We build feed-axis units for a large machine-tool manufacturer, and our contract with them is reopened every year. We need an AC servo motor with a holding brake, position feedback and a terminal box, as one standard build for all our axes.

1. Volume is 12,000 motors a year.
2. Torque is 8 N m at standstill and 32 N m peak, with a top speed of 6,000 rpm. In still air at 40 °C it must give at least 4 N m continuously at top speed.
3. It must fit our machines: a 115 mm square flange, a 95 mm j6 spigot 3 mm high, and four 9 mm holes on a 130 mm circle. The shaft end is 19 mm k6 by 40 mm, with a 6 mm key and an M6 centre thread.
4. It may reach 315 mm behind the mounting face and 95 mm above the shaft axis, and weigh 11 kg.
5. Some axes are belt-driven, with a pull of 600 N at the middle of the shaft end. Bearings must last 20,000 hours at a mean 3,000 rpm.
6. Bearings and shaft seal must be catalogue sizes, so that we can change source at each yearly review.
7. With the power off, it must hold a vertical axis that loads the shaft with 8 N m. Our drive gives 24 V and 1 A to release it.
8. Position must stay absolute over 4,096 turns, also when the shaft is moved with the drive off. The drive reads a resolver at 7 V and 4 kHz.
9. The drive has a link of up to 600 V and gives 13 A continuously, 55 A peak.
10. Our two screened cables, 12.2 mm for power and 8.8 mm for feedback, arrive from the rear with bare ends. A fitter must connect them with only the terminal box open.
11. Any battery must be replaceable with the motor on the machine.
12. It works in coolant spray (IP65) and is stored down to -20 °C.

You are a motor maker with winding, machining, grinding, press and assembly shops. Your regular suppliers cover castings, forgings, profiles, mouldings, sintered parts, rubber, springs, electronics and coatings.

The designer's answer:

**What the axis asks of the motor**

1. **Load cases.** The shaft sees 32 N m at peak and 600 N across its end, 20 mm ahead of the mounting face. The brake sees a steady 8 N m. Without a fan, heat rather than iron sets the continuous torque.

2. **Direct drive.** A smaller motor with a 3:1 reducer would have to turn at 18,000 rpm to give 6,000, and its gears would add play to a feed axis. Direct drive needs a stator bore of 62 mm and a stack of 90 mm: 8 N m / (2π × 0.031² × 0.09 m³) is a shear of 14.7 kPa, moderate for a motor in still air.

**Torque from a short winding**

3. **Twelve teeth, eight poles.** Each tooth carries its own coil. A distributed winding would cross three phases in each end. With three layers of 5.6 mm instead of one, the motor would grow by about 22 mm. It would still fit in 315 mm, but the added copper gives no torque. Eight poles mean 400 Hz at top speed, so the sheets are 0.35 mm M270-35A.

4. **Turns to suit the drive.** Four coils of 20 turns make a phase, with two 1 mm wires in parallel. The estimated constant is 0.71 N m/A warm, so 8 N m takes 11.2 A. Cold it is 0.77, which gives 0.77/√3 × 628 rad/s = 279 V between phases at 6,000 rpm, within reach of a 600 V link.

5. **Rotor.** Twenty-four magnets sit in three rings, each turned 5° against the last to reduce cogging. A 0.4 mm glass bandage holds them and leaves 0.6 mm to the bore.

**Getting the heat out and the torque in**

6. **An extruded body between two castings.** A one-piece die-cast body would need draft. Even 1° over 162 mm takes 2.8 mm, half of the 5.5 mm wall at the middle of each face. The 6063 profile has none, and is turned for the stack and both registers.

7. **Shrink fit plus pins.** The stack is 0.16 mm larger than its bore, which centres it and carries its heat. With the body at 100 °C and the stack at 110 °C, aluminium outgrows steel by about 0.09 mm, so the loosest fit has almost no grip left. Two 4 mm pins in a keyway of the stack therefore take the torque: 32 N m at about 50 mm is 320 N each. A third pin stops the stack from creeping forward.

**Shaft, bearings and belt pull**

8. **Bearings.** A 6205 stands in front and a 6204 behind, 173.5 mm apart. The belt loads the front one with 600 × 213/173.5 = 737 N. At a catalogue rating of 14 kN that is 6,900 million turns, or 38,000 hours at 3,000 rpm.

9. **Fixed behind, floating in front.** At 100 °C the housing outgrows the shaft by about 0.17 mm between the bearings. The rear bearing is fixed, because it stands beside brake and resolver. The front one floats against a wave washer that gives about 120 N.

10. **Shaft.** It is C45. At the end's keyway a 15.5 mm core remains. There 32 N m gives 44 MPa in shear and the belt 26 MPa in bending, about 80 MPa combined. A notch factor of 2.5 makes that 200 MPa, below C45's fatigue strength of about 280 MPa, so the shaft bears both loads. The key carries 3,370 N on 26 × 2.5 mm, or 52 MPa.

**Holding a vertical axis**

11. **Brake.** It is a bought spring-applied type, rated 10 N m. Six springs of 100 N on two faces, at a friction of 0.35 and a radius of 26.1 mm, give 11 N m. The disc is 56.5 mm across; the spacers leave room for 58 mm at most.

12. **Brake ahead of the rear bearing.** Between bearing and resolver, a 76 mm brake couldn't get in past the resolver's 52.4 mm seat in the same casting. Ahead of the bearing, it is screwed on from the front, and bearing and resolver seats are both bored from the rear.

**Position that survives a power cut**

13. **Counting turns.** Three 16:1 gear stages would count 4,096 turns without a cell, but add wearing meshes. Instead, a board counts a magnet on the shaft's end, fed by a lithium cell for 130 °C. The hollow-shaft resolver sits directly on the shaft, and three spring forks let it be turned to electrical zero.

**A terminal box a fitter can use**

14. **Power left, feedback right.** The connector board is the box's floor, so a dropped screw can't reach the winding. Phase current runs through the terminal block's brass inserts, not through the board. An earthed brass wall parts the cores, and each braid is clamped where it enters.

15. **Cable entry.** Seal bores of 11 and 7.8 mm grip the cables. Tightening two screws also wedges a clamp up against them, with a bite of 1.4 mm, so no separate gland nuts are needed.

16. **Inner leads.** Three 1.5 mm² phase leads pass over the brake and up through the board. Brake, thermistor, resolver and the link between the boards use plugs. The thermistor lets the drive trip at 155 °C.

**Making 12,000 a year**

- Flange, rear housing, lids, entry frame and entry plate: A380 die castings, with draft and some screw holes cored. Only flange and rear housing are turned; the box lid is tapped.
- Body: extruded and turned, then drilled, tapped and reamed from its turned seats.
- Stator and rotor sheets: stamped, with bore and rim cut together so that they run true.
- Shaft: turned from both ends, milled, hardened at the seal and ground.
- End insulators in PPS and the entry clamp in polyamide: moulded. Slot liners and wedges: sawn from PPSU profile.
- Bearings, brake, resolver, magnets, terminals, shaft seal and O-rings: bought.

**Assembly and service**

1. Weld the stator stack, insulate, wind, wedge and impregnate it.
2. Heat the body to 180 °C, which opens its bore by about 0.39 mm. Drop the stator in; press in the pins when it is cold. Fit the flange.
3. Build the rotor on the shaft and balance it by drilling its end plates. Press on the front bearing, then fit the brake's hub.
4. Screw the brake to the rear housing. Lift it at 24 V and slide it onto its hub on the bench, where the disc is in view. Fit and shim the rear bearing.
5. Guide the rotor into the stator on a mandrel, drawing the phase leads out through the box opening.
6. Fit the connector board and plugs, then the resolver and feedback board. Close the lids, and press in the shaft seal.

In service, four screws free the rear lid, which slides out under the cable entry for a change of cell. The drive's 8 V supply stays on meanwhile, or the count is lost.

**Check against the brief**

- Volume: the processes suit 12,000 a year; the shops' capacity, above all in winding, is still to be worked out.
- 8 N m, 32 N m and 6,000 rpm: to be tested. Continuous torque is estimated at 8 N m up to 3,000 rpm, falling to 5 N m at 6,000, against the 4 asked.
- Flange and shaft end: met, except that the shaft end's tolerance begins at 0, where k6 begins at +0.002 mm. Before release it must be changed to +0.002 to +0.015 mm, a band 0.002 mm narrower.
- Size: met, at 283.4 mm of 315 behind the face and 85.5 mm of 95 above the axis.
- Mass: about 9.6 kg (8.8 plus 0.8 for brake and hub), to be weighed.
- Bearing life: met by load, at 38,000 hours against 20,000; grease life is to be tested.
- Catalogue bearings and seal: met (6205, 6204, 24 × 40 × 7).
- Holding 8 N m: 11 N m by calculation, and enough down to a friction of 0.26; to be tested hot and worn. Where an axis can fall on someone, the trade tests the brake at 1.3 times the load, here 10.4 N m, and this one is rated 10. Before release, a brake rated above 10.4 N m that 24 V and 1 A can lift must replace it.
- Brake supply: current met with the present brake, at 0.75 A, or 0.83 A cold at 26.4 V, of the 1 A given; its lift with a worn lining is not.
- Absolute position: to be tested.
- Drive current: 11.2 A, and about 50 A at peak, to be tested, as is the insulation for the 600 V link.
- Resolver supply: met, at 7 V and 4 kHz.
- Cables connected with only the box open: met.
- Cell changed on the machine: met.
- IP65: to be tested.
- Storage at -20 °C: to be tested. The tightest shrink fit then loads the body's thin walls with an estimated 165 MPa, close to the alloy's minimum yield of 170 MPa. Before release the body must change to a stronger alloy, such as 6005A-T6 with at least 200 MPa.

The body may reach 100 °C, so before release it must get a hot-surface sign, and its manual must call for a guard on machines that leave it within reach. Such a guard hinders the air, so continuous torque is to be tested with one on. The model doesn't have the changes due before release yet: it still has the shaft end's tolerance from 0, the brake rated 10 N m and the 6063 body, and it lacks the hot-surface sign.

The brake won't hold the 32 N m peak, which the brief doesn't ask of it. Hot and at 21.6 V, the brake's estimated pull is 740 N against 600 N of springs, so it lifts only up to a gap of about 0.24 mm, 0.04 mm more than when new. This stays open: the brake that replaces it must also lift at its fully worn gap.

design.py (build123d, millimetres) builds the pieces and their assembly, and ends with product, the parts list, where each made piece names the folder of its shop programs. Its other words: bodies: what moves as one, the first standing still; joins: how the copies of a body hold; joints: a tree, each at 0 in the pose drawn; stops: copies that meet at the end of a range; springs: their two ends; cables: drawn only; order: each copy with the way it comes from, and how far; show: about six seconds of the product at work; stands: false if it is held, hung or bolted down; mounted: what a wall, door or bench holds; part_of: the larger machine; in_place: wound, tied or threaded where it sits; yearly: how many are made in a year; spec: the ratings, loads, sizes and flows of such a product; drives: what moves each axis; tools: tool points with their payload; tolerances: datums, sizes and fits that matter, by piece. Part 1 of 3:

FILE: design.py
"""Permanent-magnet AC servo motor, frame 071 B: 8 N m, 6,000 rpm, with holding brake, resolver and terminal box."""
from functools import cache
from math import asin, atan2, cos, degrees, hypot, radians, sin, tan

from build123d import *

# Round pieces have z along the shaft, toward the rear, and y upward. A name that ends in _AT is a distance behind the mounting face.

# Flange and shaft end: IEC 60072 (the holes of FF130, the spigot of FF115), DIN 748, DIN 6885 A, DIN 332 D
FLANGE, FLANGE_T, FLANGE_R = 115, 9, 17
AXIS_HEIGHT = FLANGE / 2
BOLT_CIRCLE, BOLT_HOLE, BOLT_CHAMFER, BOLT_ANGLES = 130, 9, 0.8, (45, 135, 225, 315)
SPIGOT_D, SPIGOT_H = 95, 3
END_D, END_L, END_TAP, END_TAP_L, CENTRE_RIM = 19, 40, 6, 16, 0.7
END_KEY, END_KEYWAY, END_KEY_AT = (32, 6, 6), 3.5, -20  # length, width, height

# Castings and screws
STOCK, DRAFT, CORE_DRAFT, LEAD_IN = 0.5, 1.5, 3, 0.5
REGISTER_D, REGISTER_PLAY, REGISTER_L = 106, 0.06, 7  # centres flange and rear housing on the body
CORD, GLAND_DEPTH, GLAND_W, GLAND_FROM = 1.5, 1.15, 2.2, 2.2  # O-rings, squeezed 23 %
CLEAR = {3: 3.4, 4: 4.5, 5: 5.5}
PITCH = {3: 0.5, 4: 0.7, 5: 0.8, 6: 1}
CORE = {d: d - pitch for d, pitch in PITCH.items()}
RUN_OUT = 2.5  # drilled past each blind thread
CORED_LEAD = (3.1, 2.6, 8.5)  # cast for an M4 hole: mouth, tip, depth

# Body
BODY_L, CROWN, CHANNEL, CHANNEL_R, LOBE_R = 162, 1.5, 36.5, 10, 4
PORT, PORT_TAP_L = (51.4, 32.2), 16  # drilled from the turned registers; the rear heads clear the barrel by 0.6
VOID = ((16, 54, 1), (33.7, 53.3, 2), (33.7, 44.3, 1.5))
EXTRUDED_BORE, BODY_THROAT = 99, 100
JOINT_AT = FLANGE_T + BODY_L

# Inside of the flange
WEB_AT, HUB_NOSE, NOSE_R, HUB_R, RING_T, RIB_T, RIBS = 5, 1, 24.5, 30.5, 4, 3, 6  # the nose stays behind the shaft's shoulder, on which a pulley seats
RELIEF_R, RELIEF_AT, POCKET_D = (48.2, 54), 5.5, 9
SEAL, SEAL_AT, THROAT_D = (24, 40, 7), 1.5, 30
FRONT_BEARING, FRONT_BEARING_AT = (25, 33.6, 52, 15), 12  # 6205: bore, inner ring, outside, width
BALL, RING_CHAMFER = 0.29, 0.5  # a ball's radius over the ring's depth
WAVE_GAP, WAVE_H, WAVE_T, WAVE_D = 2, 2.3, 0.6, (42, 51.5)  # the gap is 1.6 to 2.6 over all sizes and heat
HUB_END = FRONT_BEARING_AT + FRONT_BEARING[3] + 1
HEAD_BORE, HEAD_DEPTH = 9.5, 5.3

# Stator: twelve slots, four tooth coils a phase, in star
SHEET, STACK_L, STACK_AT = 0.35, 90, 35.5  # thin sheet, for 400 Hz at top speed
SHEETS = round(STACK_L / SHEET)
STACK_END = STACK_AT + STACK_L
STATOR_D, STATOR_BORE, SHRINK = 104, 62, 0.16  # 0.09 to 0.21: it centres the stack and takes its heat; the least still grips with the body at 100 C and the stack at 110, the most loads the body's necks with 165 MPa at -20 C
STATOR_PIN, PIN_HOLE, KEYWAY_W, KEYWAY_FLOOR = (4, 8), 3.97, 4.1, 49.3  # ISO 2338 m6; two stand in the stack's keyway, and take 32 N m with 320 N each when the fit is gone
PIN_INSET, STOP_PIN_X, STOP_PIN_GAP = 15, 10, 0.4  # the third stands ahead of the stack, and keeps it at the body's shoulder
STATOR_PINS = [(0, STACK_AT + PIN_INSET), (0, STACK_END - PIN_INSET), (STOP_PIN_X, STACK_AT - STOP_PIN_GAP - STATOR_PIN[0] / 2)]
SLOTS, TOOTH, SLOT_TOP, SLOT_FLOOR, SLOT_MOUTH, SLOT_R, TIP_R = 12, 8.5, 33.2, 47, 2.5, 1.5, 0.3
SLOT_ANGLE = 180 / SLOTS
WELDS, WELD_R, WELD_DEPTH = 4, 2.5, 1
WELD_PLACES = [(STATOR_D / 2 + WELD_R - WELD_DEPTH, 2 * SLOT_ANGLE + k * 360 / WELDS) for k in range(WELDS)]  # each behind a tooth
LINER_T, LINER_MOUTH, WEDGE_T, WEDGE_W, WEDGE_L, DIVIDER_T = 0.5, 3, 0.5, 7.8, 116, 1
LINER_PLAY = 0.1  # each side, for the stagger of the sheets; the resin fills it
LINED = LINER_PLAY + LINER_T
INSULATOR_T, INSULATOR_D, FENCE_R, FENCE_H, TAB_R, TAB_W = 4, (62.6, 99.4), 48, 10.5, (31.5, 32.9), 11  # 4 of creepage from the heads to the iron
SADDLE_W, SADDLE_R, SADDLE_CORE = TOOTH + 2 * LINED, 2.5, (12, 4.5, 3.9)  # the wire turns over this radius, stretched by 17 %, and never meets a liner's sawn end
LINER_L = STACK_L + 2 * INSULATOR_T - 0.6  # it lies between the saddles' rims
WOUND_L = STACK_L + 2 * (INSULATOR_T + SADDLE_R)
COIL_FROM, COIL_TO = SLOT_TOP + LINED + WEDGE_T, SLOT_FLOOR - LINED
NEEDLE_LANE, COIL_HEAD, COIL_R = 2.4, 5.6, 4  # the lane leaves 55 mm2 a coil side, of which forty wires take 47.5
THERMISTOR, THERMISTOR_PLACE, THERMISTOR_TOOTH = (6, 2.5, 2), (40, -3.2), 2

# Rotor: eight poles in three rings, each turned against the last
ROTOR_CORE_D, CORE_SEAT, CORE_GRIP, ROTOR_SHEET = 54, 30, 0.04, 1
CORE_KEY, CORE_KEYWAY, KEY_NOTCH = (STACK_L, 6, 6), 3.5, (6.1, 2.8)  # DIN 6885 A, a size under the seat's usual one, which leaves the sheets more ring
ROTOR_SHEET_ATS = [STACK_AT + k * ROTOR_SHEET for k in range(round(STACK_L / ROTOR_SHEET))]
POLES, RINGS, SKEW, MAGNET_T, MAGNET_ARC, GLUE = 8, 3, 5, 3, 38, 0.05
LIGHTENING_D, LIGHTENING_CIRCLE = 6, 42
POLE_ANGLES = [(k + 0.5) * 360 / POLES for k in range(POLES)]  # a hole lies under each pole, the key between two
BANDAGE_T, PLATE_D, PLATE_T, PLATE_BORE = 0.4, 59, 4, CORE_SEAT - 0.05  # the plates are shrunk on, and still grip at 120 C
ROTOR_D = ROTOR_CORE_D + 2 * MAGNET_T
COLLAR_D, NECK_D, BEARING_GRIP, KEY_GRIP = 33, 29, 0.01, 0.02  # seats k5, keyways P9

# Brake: bought, spring-applied, and rated above the motor's standstill torque
BRAKE_TORQUE, BRAKE_VOLTS, BRAKE_WATTS = 10, 24, 18
BRAKE_D, BRAKE_AT, BRAKE_L, BRAKE_BORE, BRAKE_PILOT, BRAKE_PILOT_L = 76, 183, 17, 27, 41, 2  # BRAKE_AT is its back
BRAKE_GAP, ARMATURE_T, DISC_T, DISC_D, COUNTER_T, COUNTER_BORE = 0.2, 4.5, 7, 56.5, 3, 44
LINING_BORE, LINING_H = 48, 0.3  # the disc bears on a raised ring at the rim of each face
ARMATURE_RECESS = (34, 1.5)  # across and deep: room for the hub's circlip
BRAKE_COIL, SPACER_D = (43, 58.5, 11.5), 7
SPRING_CIRCLE, SPRING_D, SPRING_WIRE, SPRING_POCKET = 67, 6, 1.2, 11  # chrome-silicon wire, eight coils with ground ends, 14.4 free, 100 N each as fitted
BOSS_CIRCLE, BOSS_D, BOSS_DRAFT, BRAKE_TAP_L = 65, 8, 1.3, 12.5
BOSS_ANGLES, CLAMP_ANGLES = (30, 150, 270), (90, 210, 330)
POLE_FACE_AT = BRAKE_AT - BRAKE_L
ARMATURE_AT = POLE_FACE_AT - BRAKE_GAP - ARMATURE_T
DISC_AT = ARMATURE_AT - DISC_T
COUNTER_AT = DISC_AT - COUNTER_T
BRAKE_SEAT, BRAKE_HUB_AT, BRAKE_HUB_L, BRAKE_SQUARE, BRAKE_HUB_R = 25, 145.5, 15, 34, 7  # the disc passes the circlip's eyes with 0.7 to spare
HUB_KEY, HUB_KEYWAY = (12, 8, 7), 4  # DIN 6885 A
HUB_KEY_AT = BRAKE_HUB_AT + BRAKE_HUB_L / 2

# Fixed bearing and feedback
REAR_BEARING, REAR_BEARING_AT = (20, 28.6, 47, 14), 186  # 6204
SHIM_AT, SHIM_T = REAR_BEARING_AT + REAR_BEARING[3], 0.5  # picked in steps of 0.1, so that neither ring has end play
SHAFT_SHIM, BORE_SHIM = (20, 28), (37, 47)  # DIN 988
CLIP_AT = SHIM_AT + SHIM_T
HUB_CLIP, TAIL_CLIP, BORE_CLIP = (23.9, 30, 1.2, 4.4), (19, 24.2, 1.2, 4), (41, 49.5, 1.75, -6.4)  # DIN 471 and 472: inside, outside, thickness, height of the eyes (inward if negative)
CLIP_PLAY = 0.1
CLIP_GROOVE_AT = CLIP_AT - CLIP_PLAY  # the bearing's two clips bear on their grooves' rear flanks
RESOLVER_D, RESOLVER_BORE, RESOLVER_L, RESOLVER_AT, RESOLVER_GAP = 52.4, 33, 24, 205, 0.3  # size 21
RESOLVER_END = RESOLVER_AT + RESOLVER_L
TAIL_D, TAIL_L, TAIL_TAP, TAIL_TAP_L = 12, 20, 4, 12
PAD_AT, PAD_R, PAD_TAP_L, BULKHEAD_AT, BULKHEAD_T = 218, 41.5, 7.5, 213.5, 3.5
CLAMP_CIRCLE, CLAMP_BOSS_D, CLAMP_T, CLAMP_HEEL, CLAMP_CORNER = 70, 7, 0.5, (40, 5), 2
CLAMP_TOE, CLAMP_FORK, CLAMP_SHOULDER, TOE_ANGLES, TOE_CORNER = 24.9, 29, 31, (14, 28), 0.8
CLAMP_PRELOAD, SERVO_GROOVE = 0.3, (48.8, 2.5)
CAP_D, CAP_T, CAP_PILOT_L, CAP_WELL, CAP_FLOOR, COUNT_MAGNET = 24, 3, 3, 8, 2, (16, 24, 3)
POST_L, POST_AF, POST_STUD, POST_TAP_L = 20, 5.5, 6, 8
BOARD_T, FEEDBACK_D, BOARD_HOLE = 1.6, 76, 3.2
FEEDBACK_AT = PAD_AT + POST_L
CELL_D, CELL_L, HOLDER, HOLDER_WALL, CELL_PLACE = 14.5, 25, (34, 16, 13), 1.2, (0, -13)  # 1/2 AA
HOLDER_GRIP, CELL_PAD = 0.15, (16, 40, 8)  # the pad is squeezed 27 %, and reaches the cell with the lid either way up

# Rear housing
REAR_L, REAR_PLATE_T, BARREL_R, BARREL_DRAFT = 85, 6.5, 55.3, 1.1
END_AT = JOINT_AT + REAR_L
EAR, RIB_R, RIB_DRAFT, EAR_TAP_L = (33, 44.3), 5.7, 0.7, 11
FRONT_ROOM_R, REAR_ROOM_R, ROOM_DRAFT, REAR_HUB_R = REGISTER_D / 2 - STOCK, 49.6, 1.3, 28
WINDOWS, WINDOW_R = ((39.5, 42, 14), (74, 44, 11.5)), 2.5  # root and tip of the cores that hollow the ribs: depth, inner radius, half angle
RIB_BLEND, SEAT_BLEND = 3, 1
REBATE_D = 102.6

# Terminal box: x across, y forward from its middle, z up from its seat
SEAT_HEIGHT, BOX_W, BOX_R = 61, 56, 4
BOX_AT = JOINT_AT + REAR_L / 2
BOX_SCREW, BOX_TAP_L = (24, 37.5), 9.2
RIM_H, HOOD_H, HOOD, HOOD_BEVEL, HOOD_R, NOTCH_R, LID_WALL = 6, 24.5, (25.4, 37.6), 8.7, 3, 5.1, 2.6
HOOD_BLEND, NOSE_BLEND = 0.6, 2
NOSE_W, NOSE_END, FRAME_T, ENTRY_T, ENTRY_R = 55.2, -59.5, 3, 3.5, 4.5
ENTRY_Z, ENTRY_FOOT, ENTRY_SCREW_X, ENTRY_TAP_L = 11.7, -1.5, 23, 9.5
OPENINGS = ((-8, 13.5), (9.8, 9.9))  # power and feedback: place, diameter
NICK_X, NICK_W = 18.5, 1.5
NOSE_CORES, NOSE_CORE = (22.3, 7), (4.8, 3.6, 13)  # across and from the screw; mouth, tip, depth
CLAMP_TOP, CLAMP_BACK, CRADLE = 7.6, 1, 0.8
CABLES, CABLE_BITE = (12.2, 8.8), 1.4  # the drive's two cables, and how far jaw and clamp together sink into each
TONGUE_W, TONGUE_T, TONGUE_FOOT, TONGUE_TOP, TONGUE_PLAY, RAMP = 3, 2.2, 1, 7, 0.2, 35  # wedges: the entry screws lift the clamp by up to 1.5
SEAL_POCKET, TUNNEL, PRESSER_H, PRESSER_W = (35.5, 19.9, 10.5), (32.1, 16.1), 3.5, 2  # pocket and tunnel are sized at the nose's face
CABLE_SEAL, SEAL_BORES, MEMBRANE = (35.4, 19.8, 6.5), (11, 7.8), 0.8  # with the cables it fills 94 % of its room
BACKING, BACKING_R, BACKING_PLAY = (34, 18.4, 1.5), 3, 0.6
GASKET_W, GASKET_T, GASKET_SEAT, POCKET_FLOOR = 3.4, 2, 1.6, 42.5
BOARD_Z, BOARD_SCREWS, BOARD_BOSS_D = -4, ((9, 30), (-18, -4), (-16.5, -27.5), (16.5, -27.5)), 6.5
BOARD_TAPS = ((BOARD_SCREWS[:2], 7.5), (BOARD_SCREWS[2:], 6))  # places and depth; the screen posts' two holes end 1.5 above the rear room
BOARD_INSET, LEAD_HOLE, LEAD_HOLE_Y, EARTH_PLAY = 3.4, 4, 27.7, 0.7  # the board is the box's floor: no gap in it is over 1.4 wide
EARTH, EARTH_BOSS_D, EARTH_TAP_L = (17.7, 17), 9, 11  # its boss is faced with the seat, and stays bare
PLAIN_WASHER, SPRING_WASHER = (4.3, 9, 0.8), (4.3, 9, 0.5)  # ISO 7089, and DIN 137 B pressed flat
SERRATED_WASHER, SERRATIONS = (4.3, 8, 0.8), 14  # DIN 6798 A, pressed: it cuts through the paint and earths the lids

# Screens: each cable's braid is clamped where it leaves the nose, and an earthed wall parts the power cores, on the left, from the feedback's
SCREEN_POST_L, SCREEN_POST_TAP_L, P_CLIP_T, P_CLIP_W = 9, 6, 0.6, 6.5
P_CLIPS = ((9.5, 8.5), (6.5, 6.7))  # bore when shut, on braids of 10 and 7, and its distance from the screw
WALL_PLACE, WALL, WALL_PIN, WALL_PIN_PITCH, WALL_PIN_HOLE = (5, -12), (24, 19, 0.6), (1.2, 3.2), 8.5, 2  # length, height, thickness; width, length

# Terminals and sockets on the boards: place of the pins' middle, and length, width, height
PHASE_PLACE, PHASE_PITCH, PHASE_BLOCK, INSERT, INSERT_Z = (-8, 10), 8, (23, 20, 15), (5, 14, 7), 2.5
PHASE_MOUTH, PHASE_BORE, PHASE_BORE_Z, PHASE_WELL = 4.4, 3, 5.5, (4.6, 3.6, 1.5)  # a well narrows over its screw: across, neck, length of the neck
PHASE_PIN_SPAN, PHASE_PIN_D, PHASE_PIN_L, PHASE_PIN_HOLE = 8, 1.3, 5.6, 1.5  # a pin lies under each screw
PHASE_SCREW, FERRULE = (3, 4, 4.2, 2), (2, 7)  # thread, length, head across and high; DIN 46228 A 1.5-7
BRAKE_PLACE, BRAKE_TERMINAL = (-17.8, -15.6), (4, 3.5, (14, 7.6, 9))  # poles, pitch, housing
FEEDBACK_PLACE, FEEDBACK_TERMINAL = (17.8, -9), (11, 2.54, (28.4, 6.2, 8.5))
TERMINAL_BACK = 3.1  # from the pins to the side without mouths
SIGNAL_PITCH, SIGNAL_ENDS, SIGNAL_W, SIGNAL_H, SIGNAL_GRIP, SOCKET_WALL = 2, 6, 4, 5.6, 2.2, 0.7  # Harwin Datamate L-Tek
COIL_PLACE, NTC_PLACE, LINK_PLACE = (-9, -22.5), (-2, -16.5), (0, -29.5)
LINK_ON_FEEDBACK, RESOLVER_ON_FEEDBACK = (0, 27), (-29, 0)
LABEL, LABEL_AT = (80, 40, 0.2), 90

# Rear lid
LID_R, LID_RIM_T, LID_EAR_T, EAR_R, LID_H, CUP_R, FACE_R = 53.5, 3, 4.5, 4.8, 8, 48.5, 46.5
RELIEF, BORDER_W, CENTRE_D, PIP_D, PAD_RING, PAD_ARC = 0.6, 3.5, 20, 2.5, (30, 40), 26
GUSSET_STEP, GUSSET_R, GUSSET_T = 15, 51.5, 1.6
LID_SPIGOT_D, LID_SPIGOT_L, GATE_LAND = 98.6, 3.5, (11, 2)

UPRIGHT = (Align.CENTER, Align.CENTER, Align.MIN)


def outline(points, plane=Plane.XY):
    """A face through (u, v) corners; a third number rounds that corner."""
    area = sum(a[0] * b[1] - a[1] * b[0] for a, b in zip(points, [*points[1:], points[0]]))
    with BuildSketch(plane) as sketch:
        Polygon(*[p[:2] for p in points[::1 if area > 0 else -1]], align=None)
        for u, v, radius in (p for p in points if len(p) > 2):
            fillet(sketch.vertices().sort_by_distance((u, v, 0))[0], radius)
    return sketch.sketch


def section(points):
    """Half a section through the axis, from (r, z) corners."""
    return outline(points, Plane.XZ)


def ring(inside, outside, z0, z1):
    return section([(inside / 2, z0), (outside / 2, z0), (outside / 2, z1), (inside / 2, z1)])


def mirrored(half):
    return [*half, *[(-p[0], *p[1:]) for p in reversed(half)]]


def corners(x, y):
    return [(x, y), (-x, y), (-x, -y), (x, -y)]


def polar(r, angle):
    return r * cos(radians(angle)), r * sin(radians(angle))


def slope(length, angle):
    return length * tan(radians(angle))


def level(z, way=1):
    """The plane at z, facing toward the rear (1) or the front (-1)."""
    return Plane((0, 0, z), (1, 0, 0), (0, 0, way))


def tapped(d, length):
    """Section of a blind tapped hole that runs from z = 0 downward."""
    r, depth = CORE[d] / 2, length + RUN_OUT
    return section([(0, 0), (d / 2, 0), (d / 2, -length), (r, -length), (r, -depth), (0, -depth - slope(r, 20))])


def tap(d, length, places):
    """Blind tapped holes, one below each place."""
    with BuildPart() as hole:
        revolve(tapped(d, length), Axis.Z)
    return [place * hole.part for place in places]


def cored(mouth, tip, depth, places):
    """Tapered core pins, one below each place."""
    with BuildPart() as pin:
        Cone(tip / 2, mouth / 2, depth, align=(Align.CENTER, Align.CENTER, Align.MAX))
    return [place * pin.part for place in places]


REGISTER_BORE = [(REGISTER_D / 2 + 0.4, 0), (REGISTER_D / 2, 1.1), (REGISTER_D / 2, REGISTER_L + 0.5)]  # with a lead-in for the O-ring


def register(root):
    """A register that stands on z = root, with its O-ring groove and lead-in."""
    r = (REGISTER_D - REGISTER_PLAY) / 2
    floor = REGISTER_D / 2 - GLAND_DEPTH
    steps = [(r, 0), (r, GLAND_FROM), (floor, GLAND_FROM), (floor, GLAND_FROM + GLAND_W), (r, GLAND_FROM + GLAND_W), (r, REGISTER_L - LEAD_IN), (r - LEAD_IN, REGISTER_L)]
    return [(r, root + z) for r, z in steps]


def body_outline(plane):
    """Four crowned faces with a channel in each corner."""
    edge = FLANGE / 2 - CROWN
    with BuildSketch(plane) as sketch:
        with BuildLine():
            for a, b in ((1, 0), (0, 1), (-1, 0), (0, -1)):
                turned = [(a * x - b * y, b * x + a * y) for x, y in ((edge, -CHANNEL), (FLANGE / 2, 0), (edge, CHANNEL), (CHANNEL, CHANNEL), (CHANNEL, edge))]
                ThreePointArc(*turned[:3])
                Polyline(*turned[2:])
        make_face()
        fillet([v for v in sketch.vertices() if max(abs(v.X), abs(v.Y)) < CHANNEL + 1], CHANNEL_R)
        fillet([v for v in sketch.vertices() if max(abs(v.X), abs(v.Y)) > edge - 0.1], LOBE_R)
    return sketch.sketch


def octagon(inset, radius=2):
    """Corners of the hood's plan, drawn in by inset."""
    x, y = HOOD[0] - inset, HOOD[1] - inset
    bevel = HOOD_BEVEL - inset * (2 - 2 ** 0.5)
    return mirrored([(x - bevel, -y, radius), (x, bevel - y, radius), (x, y - bevel, radius), (x - bevel, y, radius)])


# ---------------------------------------------------------------- housing

BOLTS = [polar(BOLT_CIRCLE / 2, a) for a in BOLT_ANGLES]
BOLT_MOUTH = BOLT_HOLE + 2 * (BOLT_CHAMFER + STOCK)
BOLT_SINKS = cored(BOLT_MOUTH, BOLT_MOUTH - 4, 2, [Pos(x, y, FLANGE_T + STOCK) for x, y in BOLTS])  # cast chamfers at the mounting holes' rear mouths


@cache
def flange_casting():
    back, seal_r, bore_r = FLANGE_T + STOCK, SEAL[1] / 2 - STOCK, FRONT_BEARING[2] / 2 - STOCK
    floor, spigot, collar = FRONT_BEARING_AT - WAVE_GAP + STOCK, SPIGOT_D / 2, REGISTER_D / 2
    lip = SEAL_AT + SEAL[2] - STOCK
    with BuildPart() as casting:
        with BuildSketch(level(back, -1)):
            RectangleRounded(FLANGE, FLANGE, FLANGE_R)
        extrude(amount=back + STOCK, taper=DRAFT)
        revolve(section([(0, -STOCK), (RELIEF_R[1], -STOCK), (RELIEF_R[1] - 0.4, RELIEF_AT, 1), (0, RELIEF_AT)]), Axis.Z, mode=Mode.SUBTRACT)
        revolve(section([(0, HUB_NOSE), (spigot - RING_T - 1, HUB_NOSE), (spigot - RING_T - 1, -SPIGOT_H), (spigot + 0.4, -SPIGOT_H), (RELIEF_R[0] + 0.3, RELIEF_AT), (0, RELIEF_AT)]), Axis.Z)
        revolve(section([(NOSE_R - 0.5, -SPIGOT_H), (NOSE_R, WEB_AT, 1.5), (spigot - RING_T - 0.6, WEB_AT, 1.5), (spigot - RING_T, -SPIGOT_H)]), Axis.Z, mode=Mode.SUBTRACT)
        revolve(section([(0, WEB_AT + 2), (collar + 0.7, WEB_AT + 2), (collar + 0.4, FLANGE_T + REGISTER_L), (0, FLANGE_T + REGISTER_L)]), Axis.Z)
        revolve(section([(0, FLANGE_T), (HUB_R + 0.7, FLANGE_T), (HUB_R, HUB_END), (0, HUB_END)]), Axis.Z)
        revolve(section([(HUB_R + 0.7, FLANGE_T, 1.5), (collar - RING_T - 0.4, FLANGE_T, 1.5), (collar - RING_T + 0.6, HUB_END), (HUB_R, HUB_END)]), Axis.Z, mode=Mode.SUBTRACT)
        for k in range(RIBS):
            turn = Rot(0, 0, k * 360 / RIBS)
            extrude(turn * outline([(NOSE_R - 2, -RIB_T / 2), (spigot - 2.5, -RIB_T / 2), (spigot - 2.5, RIB_T / 2), (NOSE_R - 2, RIB_T / 2)], level(WEB_AT + 0.5, -1)), WEB_AT - HUB_NOSE, taper=CORE_DRAFT)
            extrude(turn * outline([(HUB_R - 2, -RIB_T / 2), (collar - 2, -RIB_T / 2), (collar - 2, RIB_T / 2), (HUB_R - 2, RIB_T / 2)], level(FLANGE_T - 0.5)), REGISTER_L - 1, taper=CORE_DRAFT)
        revolve(section([(0, -SPIGOT_H), (seal_r + 0.2, -SPIGOT_H), (seal_r - 0.3, lip, 0.8), (THROAT_D / 2 - 0.7, lip), (THROAT_D / 2 - 0.4, floor),
                         (bore_r - 0.4, floor, 0.8), (bore_r + 0.25, HUB_END), (0, HUB_END)]), Axis.Z, mode=Mode.SUBTRACT)
        front = level(-STOCK, -1).location
        add(cored(BOLT_HOLE - 0.8, BOLT_HOLE - 2, back + STOCK, [front * Pos(x, y) for x, y in BOLTS]), mode=Mode.SUBTRACT)
        add(BOLT_SINKS, mode=Mode.SUBTRACT)
        add(cored(HEAD_BORE - 0.8, HEAD_BORE - 1.6, HEAD_DEPTH, [front * Pos(x, y) for x, y in corners(*PORT)]), mode=Mode.SUBTRACT)
        add(cored(POCKET_D, POCKET_D - 0.8, HEAD_DEPTH, [front * Pos(y, x) for x, y in corners(*PORT)]), mode=Mode.SUBTRACT)
    return casting.part


FLANGE_BORE = [(FRONT_BEARING[2] / 2 + LEAD_IN, HUB_END), (FRONT_BEARING[2] / 2, HUB_END - LEAD_IN), (FRONT_BEARING[2] / 2, FRONT_BEARING_AT - WAVE_GAP),
               (THROAT_D / 2, FRONT_BEARING_AT - WAVE_GAP), (THROAT_D / 2, SEAL_AT + SEAL[2]), (SEAL[1] / 2, SEAL_AT + SEAL[2]),
               (SEAL[1] / 2, HUB_NOSE + 1.4), (SEAL[1] / 2 + LEAD_IN, HUB_NOSE)]
FLANGE_FRONT = [(SPIGOT_D / 2 - LEAD_IN, -SPIGOT_H), (SPIGOT_D / 2, LEAD_IN - SPIGOT_H), (SPIGOT_D / 2, 0)]


@cache
def make_front_flange():
    with BuildPart() as flange:
        add(flange_casting())
        revolve(section([(0, HUB_END), *FLANGE_BORE, (0, HUB_NOSE)]), Axis.Z, mode=Mode.SUBTRACT)
        revolve(section([*FLANGE_FRONT, (FLANGE, 0), (FLANGE, -SPIGOT_H)]), Axis.Z, mode=Mode.SUBTRACT)
        revolve(section([(FLANGE, FLANGE_T), *register(FLANGE_T), (FLANGE, FLANGE_T + REGISTER_L)]), Axis.Z, mode=Mode.SUBTRACT)
        with Locations(*BOLTS):
            Hole(BOLT_HOLE / 2)
        with Locations(level(0, -1)), Locations(*corners(*PORT)):  # screws into the body
            CounterBoreHole(CLEAR[5] / 2, HEAD_BORE / 2, HEAD_DEPTH)
    return flange.part


BODY_END = BODY_L + REGISTER_L
BODY_BORE = [*REGISTER_BORE, (STATOR_D / 2, REGISTER_L + 2.5), (STATOR_D / 2, STACK_END - FLANGE_T), (BODY_THROAT / 2, STACK_END - FLANGE_T), (BODY_THROAT / 2, BODY_END)]
BODY_VOIDS = [[(a * x, b * y, r) for x, y, r in VOID] for a, b in corners(1, 1)]


@cache
def make_body():
    with BuildPart() as body:
        extrude(body_outline(Plane.XY), BODY_L)
        revolve(section([(0, BODY_L), *register(BODY_L), (0, BODY_END)]), Axis.Z)
        revolve(section([(0, 0), *BODY_BORE, (0, BODY_END)]), Axis.Z, mode=Mode.SUBTRACT)
        for void in BODY_VOIDS:
            extrude(outline(void), BODY_L, mode=Mode.SUBTRACT)
        add(tap(5, PORT_TAP_L, [end.location * Pos(x, y) for end in (level(0, -1), level(BODY_L)) for x, y in corners(*PORT)]), mode=Mode.SUBTRACT)
        with Locations(*[Plane((x, -FLANGE / 2, at - FLANGE_T), z_dir=(0, -1, 0)) for x, at in STATOR_PINS]):  # reamed through the underside
            Hole(PIN_HOLE / 2, STATOR_PIN[1])
    return body.part


SEAT = Plane((0, SEAT_HEIGHT, REAR_L / 2), (1, 0, 0), (0, 1, 0))  # the terminal box's frame on the rear housing
SEAT_PLAN = mirrored([(BOX_W / 2 - 0.5, -REAR_L / 2 - STOCK, BOX_R + 1), (BOX_W / 2 + 0.4, REAR_L / 2 - REAR_PLATE_T), (BOX_W / 2 + 0.1, REAR_L / 2 + STOCK, BOX_R)])


@cache
def box_pocket():
    """The opening under the terminal box, between the bosses of the connector board and the earth screw."""
    depth = SEAT_HEIGHT - POCKET_FLOOR
    with BuildPart() as pocket:
        extrude(outline(octagon(LID_WALL), level(STOCK, -1)), depth + STOCK, taper=2)
        bosses = [(place, to_wall, BOARD_BOSS_D, BOARD_Z) for place, to_wall in zip(BOARD_SCREWS, (90, 180, 225, 315))] + [(EARTH, 0, EARTH_BOSS_D, STOCK)]
        for place, to_wall, d, top in bosses:
            with BuildSketch(level(-depth - 1)):
                with Locations(Pos(*place) * Rot(0, 0, to_wall) * Pos(d, 0)):
                    SlotCenterToCenter(2 * d, d + 2 * slope(depth + top, 2))
            extrude(amount=depth + 1 + top, taper=2, mode=Mode.SUBTRACT)
    return pocket.part


@cache
def rib_cores():
    """The front room runs on through four windows of the bulkhead, and hollows the ribs."""
    with BuildPart() as core:
        for z, inner, half in WINDOWS:
            outer = FRONT_ROOM_R - slope(z + STOCK, ROOM_DRAFT) - 0.1
            with BuildSketch(level(z)) as sketch:
                Circle(outer)
                Circle(inner, mode=Mode.SUBTRACT)
                Polygon((0, 0), polar(FLANGE, -half), polar(FLANGE, half), align=None, mode=Mode.INTERSECT)
                fillet(sketch.vertices(), WINDOW_R)
        loft(ruled=True)
    return [Rot(0, 0, degrees(atan2(y, x))) * core.part for x, y in corners(*EAR)]


BOX_LEADS = cored(*CORED_LEAD, [SEAT.location * Pos(x, y, STOCK) for x, y in corners(*BOX_SCREW)])


@cache
def rear_housing_casting():
    end, barrel = REAR_L + STOCK, REAR_L + STOCK - REAR_PLATE_T
    hub, wall, pad = BRAKE_AT - JOINT_AT - STOCK, BULKHEAD_AT - JOINT_AT, PAD_AT - JOINT_AT + STOCK
    floor, step = REAR_BEARING_AT - JOINT_AT + STOCK, RESOLVER_AT - JOINT_AT + STOCK
    pilot_r, bearing_r, resolver_r = BRAKE_PILOT / 2 - STOCK, REAR_BEARING[2] / 2 - STOCK, RESOLVER_D / 2 - STOCK
    with BuildPart() as casting:
        with BuildSketch(level(REAR_PLATE_T)):
            Circle(BARREL_R)
        extrude(amount=barrel, taper=BARREL_DRAFT)
        with BuildSketch(level(REAR_PLATE_T)):
            RectangleRounded(2 * (EAR[0] + RIB_R), 2 * (EAR[1] + RIB_R), RIB_R)
        extrude(amount=barrel, taper=RIB_DRAFT)
        fillet([e for e in casting.edges(Select.NEW) if e.length > REAR_L / 2 and e.center().Y < EAR[1]], RIB_BLEND)
        extrude(body_outline(level(REAR_PLATE_T, -1)), REAR_PLATE_T + STOCK, taper=DRAFT)
        extrude(outline(SEAT_PLAN, SEAT.offset(STOCK)), SEAT_HEIGHT - EAR[1], dir=(0, -1, 0))
        fillet([e for e in casting.edges(Select.NEW) if e.length > REAR_L / 2 and e.center().Y > EAR[1]], SEAT_BLEND)
        revolve(section([(0, -STOCK), (FRONT_ROOM_R, -STOCK), (FRONT_ROOM_R - slope(wall + STOCK, ROOM_DRAFT), wall, 2),
                         (REAR_HUB_R + slope(wall - hub, CORE_DRAFT), wall, 2), (REAR_HUB_R, hub), (pilot_r + 0.1, hub), (pilot_r - 0.2, floor),
                         (bearing_r - 0.4, floor, 0.8), (bearing_r + 0.25, step), (resolver_r - 0.3, step, 0.8), (resolver_r + 0.25, pad), (PAD_R, pad),
                         (PAD_R + 0.3, wall + BULKHEAD_T, 1), (REAR_ROOM_R - slope(end - wall - BULKHEAD_T, DRAFT), wall + BULKHEAD_T, 2), (REAR_ROOM_R, end), (0, end)]),
                Axis.Z, mode=Mode.SUBTRACT)
        for angles, circle, across, height in ((BOSS_ANGLES, BOSS_CIRCLE, BOSS_D, wall - hub), (CLAMP_ANGLES, CLAMP_CIRCLE, CLAMP_BOSS_D, PAD_TAP_L)):
            for angle in angles:
                half = across / 2 + slope(height + 1, BOSS_DRAFT)
                boss = [(REAR_HUB_R - 1.5, -half), (circle / 2 + half, -half, half - 0.5), (circle / 2 + half, half, half - 0.5), (REAR_HUB_R - 1.5, half)]
                extrude(Rot(0, 0, angle) * outline(boss, level(wall + 1, -1)), height + 1, taper=BOSS_DRAFT)
        add([SEAT * box_pocket(), *rib_cores(), *BOX_LEADS], mode=Mode.SUBTRACT)
        add(cored(*CORED_LEAD, [Pos(x, y, end) for x, y in corners(*EAR)]), mode=Mode.SUBTRACT)
    return casting.part


def clip_groove(r, floor, z, width):
    return [(r, z), (floor, z), (floor, z + width + CLIP_PLAY), (r, z + width + CLIP_PLAY)]


REAR_BORE = [(r, z - JOINT_AT) for r, z in [
    (BRAKE_PILOT / 2 + LEAD_IN, BRAKE_AT), (BRAKE_PILOT / 2, BRAKE_AT + LEAD_IN), (BRAKE_PILOT / 2, REAR_BEARING_AT), (REAR_BEARING[2] / 2, REAR_BEARING_AT),
    *clip_groove(REAR_BEARING[2] / 2, BORE_CLIP[1] / 2, CLIP_GROOVE_AT, BORE_CLIP[2]), (REAR_BEARING[2] / 2, RESOLVER_AT - LEAD_IN), (REAR_BEARING[2] / 2 + LEAD_IN, RESOLVER_AT),
    (RESOLVER_D / 2, RESOLVER_AT), (RESOLVER_D / 2, PAD_AT - LEAD_IN), (RESOLVER_D / 2 + LEAD_IN, PAD_AT)]]


@cache
def make_rear_housing():
    hub, pad = BRAKE_AT - JOINT_AT, PAD_AT - JOINT_AT
    with BuildPart() as housing:
        add(rear_housing_casting())
        revolve(section([(0, hub - 1), (PAD_R, hub - 1), (PAD_R, hub), *REAR_BORE, (PAD_R + 1, pad), (PAD_R + 1, pad + 1), (0, pad + 1)]), Axis.Z, mode=Mode.SUBTRACT)
        revolve(section([(FLANGE, -1), (FLANGE, 0), *REGISTER_BORE, (0, REGISTER_BORE[-1][1]), (0, -1)]), Axis.Z, mode=Mode.SUBTRACT)
        revolve(section([(PAD_R, REAR_L - GLAND_DEPTH), (REBATE_D / 2, REAR_L - GLAND_DEPTH), (REBATE_D / 2, REAR_L), (FLANGE, REAR_L), (FLANGE, REAR_L + 1), (PAD_R, REAR_L + 1)]),
                Axis.Z, mode=Mode.SUBTRACT)
        with BuildSketch(SEAT):
            Rectangle(FLANGE, FLANGE)
        extrude(amount=1, mode=Mode.SUBTRACT)
        with Locations(*corners(*PORT)):
            Hole(CLEAR[5] / 2)
        add(tap(4, EAR_TAP_L, [Pos(x, y, REAR_L) for x, y in corners(*EAR)]), mode=Mode.SUBTRACT)
        add(tap(4, BRAKE_TAP_L, [Pos(*polar(BOSS_CIRCLE / 2, a), hub) * Rot(180, 0, 0) for a in BOSS_ANGLES]), mode=Mode.SUBTRACT)
        add(tap(3, PAD_TAP_L, [Pos(x, y, pad) for x, y in BOSSES + CLAMP_SCREWS]), mode=Mode.SUBTRACT)
        add(tap(4, BOX_TAP_L, [SEAT.location * Pos(x, y) for x, y in corners(*BOX_SCREW)]), mode=Mode.SUBTRACT)
        for places, length in BOARD_TAPS:
            add(tap(3, length, [SEAT.location * Pos(x, y, BOARD_Z) for x, y in places]), mode=Mode.SUBTRACT)
        add(tap(4, EARTH_TAP_L, [SEAT.location * Pos(*EARTH)]), mode=Mode.SUBTRACT)
    return housing.part


@cache
def make_rear_lid():
    spigot = LID_SPIGOT_D / 2
    with BuildPart() as lid:
        revolve(section([(0, 0), (LID_R, 0), (LID_R - 0.09, LID_RIM_T, 0.8), (CUP_R, LID_RIM_T, 0.8), (FACE_R, LID_H + RELIEF, 0.8), (FACE_R - BORDER_W, LID_H + RELIEF),
                         (FACE_R - BORDER_W - 0.2, LID_H), (CENTRE_D / 2 + 0.2, LID_H), (CENTRE_D / 2, LID_H + RELIEF), (PIP_D / 2, LID_H + RELIEF), (0, LID_H)]), Axis.Z)
        with BuildSketch():
            for x, y in corners(*EAR):
                SlotCenterPoint((0.9 * x, 0.9 * y), (x, y), 2 * EAR_R)
        extrude(amount=LID_EAR_T, taper=CORE_DRAFT)
        with Locations((0, -LID_R)):  # the gate is trimmed off this land
            Box(GATE_LAND[0], 2, GATE_LAND[1], align=(Align.CENTER, Align.MIN, Align.MIN))
        for angle in range(0, 360, GUSSET_STEP):
            if min(hypot(x - polar(GUSSET_R, angle)[0], y - polar(GUSSET_R, angle)[1]) for x, y in corners(*EAR)) > EAR_R + 2 * GUSSET_T:
                with BuildPart(mode=Mode.PRIVATE) as gusset:
                    extrude(outline([(FACE_R - 1, -GUSSET_T / 2), (GUSSET_R, -GUSSET_T / 2), (GUSSET_R, GUSSET_T / 2), (FACE_R - 1, GUSSET_T / 2)], level(LID_RIM_T - 0.5)), LID_H - LID_RIM_T, taper=CORE_DRAFT)
                    split(bisect_by=Plane((GUSSET_R, 0, LID_RIM_T + 0.5), z_dir=(1, 0, 1.1)), keep=Keep.BOTTOM)
                add(Rot(0, 0, angle) * gusset.part)
        for angle in (-30, 0, 30, 150, 180, 210):
            pad = section([(PAD_RING[0] - 0.4, LID_H - RELIEF), (PAD_RING[1] + 0.4, LID_H - RELIEF), (PAD_RING[1], LID_H + RELIEF), (PAD_RING[0], LID_H + RELIEF)])
            revolve(Rot(0, 0, angle - PAD_ARC / 2) * pad, Axis.Z, PAD_ARC)
        revolve(section([(0, 0), (0, -LID_SPIGOT_L), (spigot - LEAD_IN - 0.2, -LID_SPIGOT_L), (spigot - 0.15, LEAD_IN - LID_SPIGOT_L), (spigot, 0)]), Axis.Z)
        revolve(section([(0, -LID_SPIGOT_L), (spigot - LID_WALL, -LID_SPIGOT_L), (spigot - LID_WALL - 0.4, 1), (FACE_R - LID_WALL + 0.6, LID_H - LID_WALL, 1.5), (0, LID_H - LID_WALL)]), Axis.Z, mode=Mode.SUBTRACT)
        with Locations(*corners(*EAR)):
            Cone(CLEAR[4] / 2, CLEAR[4] / 2 + 0.35, LID_EAR_T, align=UPRIGHT, mode=Mode.SUBTRACT)
    return lid.part


# ---------------------------------------------------------------- terminal box

NOSE = Plane((0, NOSE_END, 0), (1, 0, 0), (0, -1, 0))  # the cable entry's frame on the box lid: y up, z toward the rear
INTO_NOSE = Plane((0, NOSE_END, ENTRY_Z), (1, 0, 0), (0, 1, 0))


@cache
def nose_tunnel():
    """The cable seal's pocket and the cables' way into the hood."""
    with BuildPart() as tunnel:
        with BuildSketch(INTO_NOSE):
            RectangleRounded(*SEAL_POCKET[:2], 3.5)
        extrude(amount=SEAL_POCKET[2], taper=3.4)
        with BuildSketch(INTO_NOSE):
            RectangleRounded(*TUNNEL, 3)
        extrude(amount=-NOSE_END - HOOD[1] + HOOD_BEVEL, taper=2)
    return tunnel.part


@cache
def hood_room():
    with BuildPart() as room:
        extrude(outline(octagon(LID_WALL)), HOOD_H - LID_WALL, taper=2.1)
        fillet(room.edges().group_by(Axis.Z)[-1], 1)
        extrude(outline(octagon(LID_WALL - GASKET_W - 0.7, 4)), GASKET_SEAT, taper=10)
    return room.part


ENTRY_HOLES = [NOSE.location * Pos(x, ENTRY_Z) for x in (-ENTRY_SCREW_X, ENTRY_SCREW_X)]
NOSE_PINS = [*cored(*CORED_LEAD, ENTRY_HOLES), *cored(*NOSE_CORE, [NOSE.location * Pos(x, ENTRY_Z + y) for x, y in corners(*NOSE_CORES)])]


@cache
def box_lid_casting():
    x, y = HOOD
    notch = -BOX_SCREW[1] - NOTCH_R
    plan = [(NOSE_W / 2, NOSE_END - 10), (NOSE_W / 2, notch), (x + y - HOOD_BEVEL + notch, notch, NOTCH_R), (x, HOOD_BEVEL - y, 4), (x, y - HOOD_BEVEL, 4), (x - HOOD_BEVEL, y, 4)]
    with BuildPart() as lid:
        extrude(outline(mirrored(plan)), HOOD_H, taper=DRAFT)
        fillet(lid.edges().group_by(Axis.Z)[-1], HOOD_R)
        fillet([e for e in lid.edges() if all(abs(v.X) > NOSE_W / 2 - HOOD_R - 1 and abs(v.Y - notch) < HOOD_R + 1 for v in e.vertices()) and e.bounding_box().size.X > 0.3 < e.bounding_box().size.Y], NOSE_BLEND)
        split(bisect_by=NOSE, keep=Keep.BOTTOM)
        with BuildPart(mode=Mode.PRIVATE) as rim:
            extrude(outline(mirrored([(NOSE_W / 2 - 1.2, notch - 2), (BOX_W / 2, -BOX_SCREW[1] - 1, 6), (BOX_W / 2, REAR_L / 2, BOX_R)])), RIM_H, taper=2)
            chamfer(rim.edges().group_by(Axis.Z)[-1], 0.4)
        add(rim.part)
        fillet([e for e in lid.edges(Select.NEW) if abs(e.center().Z - RIM_H) < 0.01 and e.center().Y > -BOX_SCREW[1] + NOTCH_R], HOOD_BLEND)
        add([hood_room(), nose_tunnel(), *NOSE_PINS], mode=Mode.SUBTRACT)
        with Locations(*corners(*BOX_SCREW)):
            Cone(CLEAR[4] / 2 - 0.1, CLEAR[4] / 2 + 0.3, RIM_H, align=UPRIGHT, mode=Mode.SUBTRACT)
    return lid.part


@cache
def make_box_lid():
    with BuildPart() as lid:
        add(box_lid_casting())
        add(tap(4, ENTRY_TAP_L, ENTRY_HOLES), mode=Mode.SUBTRACT)
    return lid.part


ENTRY_PLAN = mirrored([(NOSE_W / 2, ENTRY_FOOT, ENTRY_R), (NOSE_W / 2 - slope(HOOD_H, DRAFT), HOOD_H - 0.2, HOOD_R)])
NOTCH_X = (OPENINGS[0][0] - OPENINGS[0][1] / 2, OPENINGS[1][0] + OPENINGS[1][1] / 2)


@cache
def make_entry_frame():
    with BuildPart() as frame:
        extrude(outline(ENTRY_PLAN), FRAME_T, taper=CORE_DRAFT)
        with BuildSketch(level(0, -1)):  # two collars press the seal round its bores
            for x, d in OPENINGS:
                with Locations((x, -ENTRY_Z)):
                    Circle(d / 2 + PRESSER_W)
        extrude(amount=PRESSER_H, taper=4)
        fillet([wire.edge() for wire in frame.faces().filter_by(Plane.XY).sort_by(Axis.Z)[-2].inner_wires()], 0.5)
        for x in (-NICK_X, NICK_X):
            extrude(outline([(x - NICK_W / 2, HOOD_H - 1.6), (x + NICK_W / 2, HOOD_H - 1.6), (x + NICK_W / 2, HOOD_H + 1), (x - NICK_W / 2, HOOD_H + 1)], level(FRAME_T, -1)).mirror(Plane.XZ),
                    FRAME_T - 1.2, dir=(0, 0, -1), mode=Mode.SUBTRACT)
        for x, d in OPENINGS:
            with Locations((x, ENTRY_Z, -PRESSER_H)):
                Cone(d / 2 - 0.4, d / 2, FRAME_T + PRESSER_H, align=UPRIGHT, mode=Mode.SUBTRACT)
        with Locations((-ENTRY_SCREW_X, ENTRY_Z), (ENTRY_SCREW_X, ENTRY_Z)):
            Cone(CLEAR[4] / 2 - 0.1, CLEAR[4] / 2 + 0.2, FRAME_T, align=UPRIGHT, mode=Mode.SUBTRACT)
    return frame.part


JAW_GAPS = [cable - CABLE_BITE for cable in CABLES]  # each is centred on its bore in the seal


@cache
def entry_notch():
    """Two arches over one opening, into which the clamp rises. Behind the plate's face their crowns stand lower, as jaws"""
    (left, big), (right, small) = OPENINGS
    high, low = (ENTRY_Z + (gap - d) / 2 + slope(ENTRY_T, CORE_DRAFT) for (_, d), gap in zip(OPENINGS, JAW_GAPS))
    with BuildPart() as notch:
        with BuildSketch(level(ENTRY_T)):
            for (x, d), y in zip(OPENINGS, (high, low)):
                with Locations((x, y)):
                    Circle(d / 2)
            Polygon((NOTCH_X[0], ENTRY_FOOT - 2), (NOTCH_X[1], ENTRY_FOOT - 2), (NOTCH_X[1], low), (right - small / 2, low), (right - small / 2, CLAMP_TOP + 0.6),
                    (left + big / 2, CLAMP_TOP + 0.6), (left + big / 2, high), (NOTCH_X[0], high), align=None)
        extrude(amount=-ENTRY_T, taper=CORE_DRAFT)
        for x, d in OPENINGS:
            with Locations((x, ENTRY_Z, ENTRY_T - CLAMP_BACK)):
                Cone(d / 2 - 0.1, d / 2, CLAMP_BACK, align=UPRIGHT)
    return notch.part


@cache
def tongues(play):
    """A bar with a ramp for its underside: the clamp's two tongues, or with play their recesses in the plate"""
    with BuildPart() as bar:
        for z in (0, TONGUE_T + play):
            foot, top = TONGUE_FOOT + slope(z, RAMP), TONGUE_TOP + 2 * play - slope(z, 6)
            with BuildSketch(level(z)):
                with Locations((sum(NOTCH_X) / 2, (foot + top) / 2)):
                    RectangleRounded(NOTCH_X[1] - NOTCH_X[0] + 2 * (TONGUE_W + play - slope(z, 6)), top - foot, 0.8)
        loft(ruled=True)
    return bar.part

@cache
def make_entry_plate():
    with BuildPart() as plate:
        extrude(outline(ENTRY_PLAN), ENTRY_T, taper=CORE_DRAFT)
        chamfer(plate.edges().group_by(Axis.Z)[-1], 0.4)
        add([entry_notch(), tongues(TONGUE_PLAY)], mode=Mode.SUBTRACT)
        with Locations((-ENTRY_SCREW_X, ENTRY_Z), (ENTRY_SCREW_X, ENTRY_Z)):
            Cone(CLEAR[4] / 2 + 0.2, CLEAR[4] / 2 - 0.1, ENTRY_T, align=UPRIGHT, mode=Mode.SUBTRACT)
    return plate.part


@cache
def make_entry_clamp():
    """It slides on the frame; as the screws draw the plate home, the plate's ramps drive it up into the cables."""
    middle, width = sum(NOTCH_X) / 2, NOTCH_X[1] - NOTCH_X[0]
    floors = [ENTRY_Z - gap / 2 for gap in JAW_GAPS]
    with BuildPart() as clamp:
        with BuildSketch():
            with Locations((middle, (CLAMP_TOP + ENTRY_FOOT) / 2)):
                RectangleRounded(width - 0.8, CLAMP_TOP - ENTRY_FOOT, 0.6)
        extrude(amount=ENTRY_T - CLAMP_BACK, taper=1)
        with BuildSketch():  # a higher jaw for the thinner cable
            with Locations((OPENINGS[1][0], CLAMP_TOP)):
                RectangleRounded(OPENINGS[1][1] - 2.4, 2 * (floors[1] + CRADLE - CLAMP_TOP), 0.6)
        extrude(amount=ENTRY_T - CLAMP_BACK, taper=1)
        add(tongues(0))
        for (x, d), floor in zip(OPENINGS, floors):
            with Locations((x, floor + d / 2)):
                Cone(d / 2, d / 2 + 0.15, ENTRY_T, align=UPRIGHT, mode=Mode.SUBTRACT)
    return clamp.part


@cache
def make_cable_seal():
    """Grips both cables; a skin closes each bore, and is cut out before its cable is led in"""
    with BuildPart() as seal:
        with BuildSketch():
            RectangleRounded(*CABLE_SEAL[:2], 3.3)
        extrude(amount=CABLE_SEAL[2])
        with BuildSketch(level(MEMBRANE)):
            for (x, _), bore in zip(OPENINGS, SEAL_BORES):
                with Locations((x, 0)):
                    Circle(bore / 2)
        extrude(amount=CABLE_SEAL[2], mode=Mode.SUBTRACT)
    return seal.part


BACKING_HOLES = [(x, cable + BACKING_PLAY) for (x, _), cable in zip(OPENINGS, CABLES)]


@cache
def make_seal_backing():
    """The wall behind the cable seal; it lies on the ledge of the seal's pocket"""
    with BuildPart() as backing:
        with BuildSketch():
            RectangleRounded(*BACKING[:2], BACKING_R)
            for x, d in BACKING_HOLES:
                with Locations((x, 0)):
                    Circle(d / 2, mode=Mode.SUBTRACT)
        extrude(amount=BACKING[2])
    return backing.part


GASKET_PLAN = (octagon(LID_WALL - GASKET_W - 0.3, 4), octagon(LID_WALL - 0.3, 1))


@cache
def make_box_gasket():
    with BuildPart() as gasket:
        extrude(outline(GASKET_PLAN[0]), GASKET_T)
        extrude(outline(GASKET_PLAN[1]), GASKET_T, mode=Mode.SUBTRACT)
    return gasket.part


# ---------------------------------------------------------------- stator

def slot_half_width(x):
    """Half the width of the slot that lies on +x, between teeth of even width."""
    return slope(x, SLOT_ANGLE) - TOOTH / 2 / cos(radians(SLOT_ANGLE))


def slot_corners(start):
    half = [(start, SLOT_MOUTH / 2), (SLOT_TOP, SLOT_MOUTH / 2, TIP_R), (SLOT_TOP, slot_half_width(SLOT_TOP), TIP_R), (SLOT_FLOOR, slot_half_width(SLOT_FLOOR), SLOT_R)]
    return [*half, *[(p[0], -p[1], *p[2:]) for p in reversed(half)]]


TOOTH_TURNS = [Rot(0, 0, 2 * SLOT_ANGLE * k) for k in range(SLOTS)]
SLOT_TURNS = [Rot(0, 0, SLOT_ANGLE * (2 * k + 1)) for k in range(SLOTS)]
STACK_KEYWAY = mirrored([(KEYWAY_W / 2, -STATOR_D / 2 - 0.6), (KEYWAY_W / 2, -KEYWAY_FLOOR, TIP_R)])  # behind the lowest tooth


@cache
def make_stator_lamination():
    slot, keyway = outline(slot_corners(STATOR_BORE / 2 - 2)), outline(STACK_KEYWAY)
    with BuildPart() as sheet:
        with BuildSketch():
            Circle((STATOR_D + SHRINK) / 2)
            Circle(STATOR_BORE / 2, mode=Mode.SUBTRACT)
            add([keyway, *[turn * slot for turn in SLOT_TURNS]], mode=Mode.SUBTRACT)
            with Locations(*[polar(*place) for place in WELD_PLACES]):  # grooves for the laser welds along the stack
                Circle(WELD_R, mode=Mode.SUBTRACT)
        extrude(amount=SHEET)
    return sheet.part


@cache
def make_end_insulator():
    slot = outline([p[:2] if k in (1, 2, 5, 6) else p for k, p in enumerate(slot_corners(STATOR_BORE / 2 - 2))])
    inner, outer = INSULATOR_D[0] / 2, INSULATOR_D[1] / 2
    top = INSULATOR_T + FENCE_H
    with BuildPart() as insulator:
        revolve(section([(inner + 0.1, 0), (outer - 0.1, 0), (outer, INSULATOR_T), (outer - 0.15, top), (FENCE_R + 0.15, top), (FENCE_R, INSULATOR_T, 0.5), (inner, INSULATOR_T)]), Axis.Z)
        extrude([(turn * slot).face() for turn in SLOT_TURNS], INSULATOR_T, taper=1, mode=Mode.SUBTRACT)
        with BuildSketch(level(INSULATOR_T)):  # a tab on each tooth keeps its coil from the rotor
            with PolarLocations(sum(TAB_R) / 2, SLOTS):
                Rectangle(TAB_R[1] - TAB_R[0], TAB_W)
        extrude(amount=FENCE_H - 1, taper=1)
        saddle = outline(mirrored([(SADDLE_W / 2, INSULATOR_T), (SADDLE_W / 2 - slope(SADDLE_R, CORE_DRAFT), INSULATOR_T + SADDLE_R, SADDLE_R)]), Plane.YZ.offset(sum(TAB_R) / 2))
        for turn in TOOTH_TURNS:
            extrude(turn * saddle, FENCE_R + 0.5 - sum(TAB_R) / 2)
        with BuildSketch():  # each tooth is cored from the stack's side
            with PolarLocations((COIL_FROM + COIL_TO) / 2, SLOTS):
                RectangleRounded(*SADDLE_CORE[:2], 1)
        extrude(amount=SADDLE_CORE[2], taper=2, mode=Mode.SUBTRACT)
    return insulator.part


def liner_side(inset):
    """One side of the slot, drawn in by inset, from its mouth to its floor."""
    lip, floor, wall = SLOT_TOP + inset, SLOT_FLOOR - inset, inset / cos(radians(SLOT_ANGLE))
    return (lip, LINER_MOUTH / 2), (lip, slot_half_width(lip) - wall), (floor, slot_half_width(floor) - wall, SLOT_R - inset)


@cache
def make_slot_liner():
    """Its lips lie under the tooth tips and overlap the wedge, which keeps 3 mm of creepage between copper and iron."""
    edge, fold, floor = liner_side(LINER_PLAY)
    half = [*reversed(liner_side(LINED)), edge, (*fold, LINER_T), floor]
    with BuildPart() as liner:
        extrude(outline([*half, *[(p[0], -p[1], *p[2:]) for p in reversed(half)]]), LINER_L)
    return liner.part


@cache
def make_slot_wedge():
    """A tee: its flange shuts the slot, and its web parts the two phases, in the slot and between their heads."""
    half = [(COIL_FROM - WEDGE_T, WEDGE_W / 2), (COIL_FROM, WEDGE_W / 2), (COIL_FROM, DIVIDER_T / 2, 0.3), (COIL_TO - 0.1, DIVIDER_T / 2, 0.3)]
    with BuildPart() as wedge:
        extrude(outline([*half, *[(p[0], -p[1], *p[2:]) for p in reversed(half)]]), WEDGE_L)
    return wedge.part


def beside_tooth(along, across):
    """A corner in the slot, by its distances along and from the slot's middle line, as the tooth on +x sees it."""
    return polar(hypot(along, across), SLOT_ANGLE - degrees(atan2(across, along)))


@cache
def make_stator_coil():
    """The envelope of twice twenty turns round the tooth on +x, wound one wire after the other and joined in parallel"""
    corner = beside_tooth(COIL_TO, slot_half_width(COIL_TO) - LINED - SLOT_R)  # clear of the liner's rounded corner
    half = [beside_tooth(COIL_FROM, WEDGE_W / 2), beside_tooth(COIL_FROM, 0), beside_tooth(COIL_TO, 0), corner, (corner[0] - 0.8, TOOTH / 2)]
    with BuildPart() as coil:
        for x in (SLOT_TOP - 1, SLOT_FLOOR):
            with BuildSketch(Plane.YZ.offset(x)):
                RectangleRounded(2 * slope(x, SLOT_ANGLE) - NEEDLE_LANE / cos(radians(SLOT_ANGLE)), WOUND_L + 2 * COIL_HEAD, COIL_R)
        loft(ruled=True)
        extrude(outline([*half, *[(x, -y) for x, y in reversed(half)]]), WOUND_L, both=True, mode=Mode.INTERSECT)
        with BuildSketch(Plane.YZ):
            RectangleRounded(SADDLE_W, WOUND_L, SADDLE_R)
        extrude(amount=STATOR_D, mode=Mode.SUBTRACT)
    return coil.part


@cache
def make_stator_pin():
    across, length = STATOR_PIN
    with BuildPart() as pin:
        Cylinder(across / 2, length, align=UPRIGHT)
        chamfer(pin.edges().filter_by(GeomType.CIRCLE), across / 10)
    return pin.part


@cache
def make_thermistor():
    with BuildPart() as bead:
        Box(*THERMISTOR, align=UPRIGHT)
        fillet(bead.edges().filter_by(Axis.Z), 1)
    return bead.part


# ---------------------------------------------------------------- rotor

def step_up(d, z):
    """The lead-in of a seat of diameter d that begins at z."""
    return [(d / 2 - LEAD_IN, z), (d / 2, z + LEAD_IN)]


def step_down(d, z):
    return [(d / 2, z - LEAD_IN), (d / 2 - LEAD_IN, z)]


SHAFT_END = RESOLVER_AT + TAIL_L
FRONT_SEAT, REAR_SEAT = FRONT_BEARING[0] + BEARING_GRIP, REAR_BEARING[0] + BEARING_GRIP
COLLAR_AT, CORE_AT, CORE_END = FRONT_BEARING_AT + FRONT_BEARING[3], STACK_AT - PLATE_T, STACK_END + PLATE_T
SHAFT_FRONT = [*step_up(END_D, -END_L), (END_D / 2, 0), (SEAL[0] / 2 - LEAD_IN, 0), (SEAL[0] / 2, 1.4), (SEAL[0] / 2, FRONT_BEARING_AT - 2),
               (FRONT_SEAT / 2, FRONT_BEARING_AT - 1), (FRONT_SEAT / 2, COLLAR_AT), *step_up(COLLAR_D, COLLAR_AT)]
SHAFT_REAR = [*step_down(COLLAR_D, CORE_AT), ((CORE_SEAT + CORE_GRIP) / 2, CORE_AT), ((CORE_SEAT + CORE_GRIP) / 2, CORE_END + 0.5), (NECK_D / 2, CORE_END + 2.5),
              *step_down(NECK_D, BRAKE_HUB_AT), (BRAKE_SEAT / 2, BRAKE_HUB_AT), *clip_groove(BRAKE_SEAT / 2, HUB_CLIP[0] / 2, BRAKE_HUB_AT + BRAKE_HUB_L, HUB_CLIP[2]),
              *step_down(BRAKE_SEAT, REAR_BEARING_AT), (REAR_SEAT / 2, REAR_BEARING_AT), *clip_groove(REAR_SEAT / 2, TAIL_CLIP[0] / 2, CLIP_GROOVE_AT, TAIL_CLIP[2]),
              *step_down(REAR_SEAT, RESOLVER_AT), (TAIL_D / 2, RESOLVER_AT), *step_down(TAIL_D, SHAFT_END)]
KEYWAYS = [(END_KEY, END_KEY_AT, END_D / 2 - END_KEYWAY), (CORE_KEY, STACK_AT + STACK_L / 2, CORE_SEAT / 2 - CORE_KEYWAY), (HUB_KEY, HUB_KEY_AT, BRAKE_SEAT / 2 - HUB_KEYWAY)]


def keyway_floor(at, height):
    return Plane((0, height, at), (0, 0, 1), (0, 1, 0))
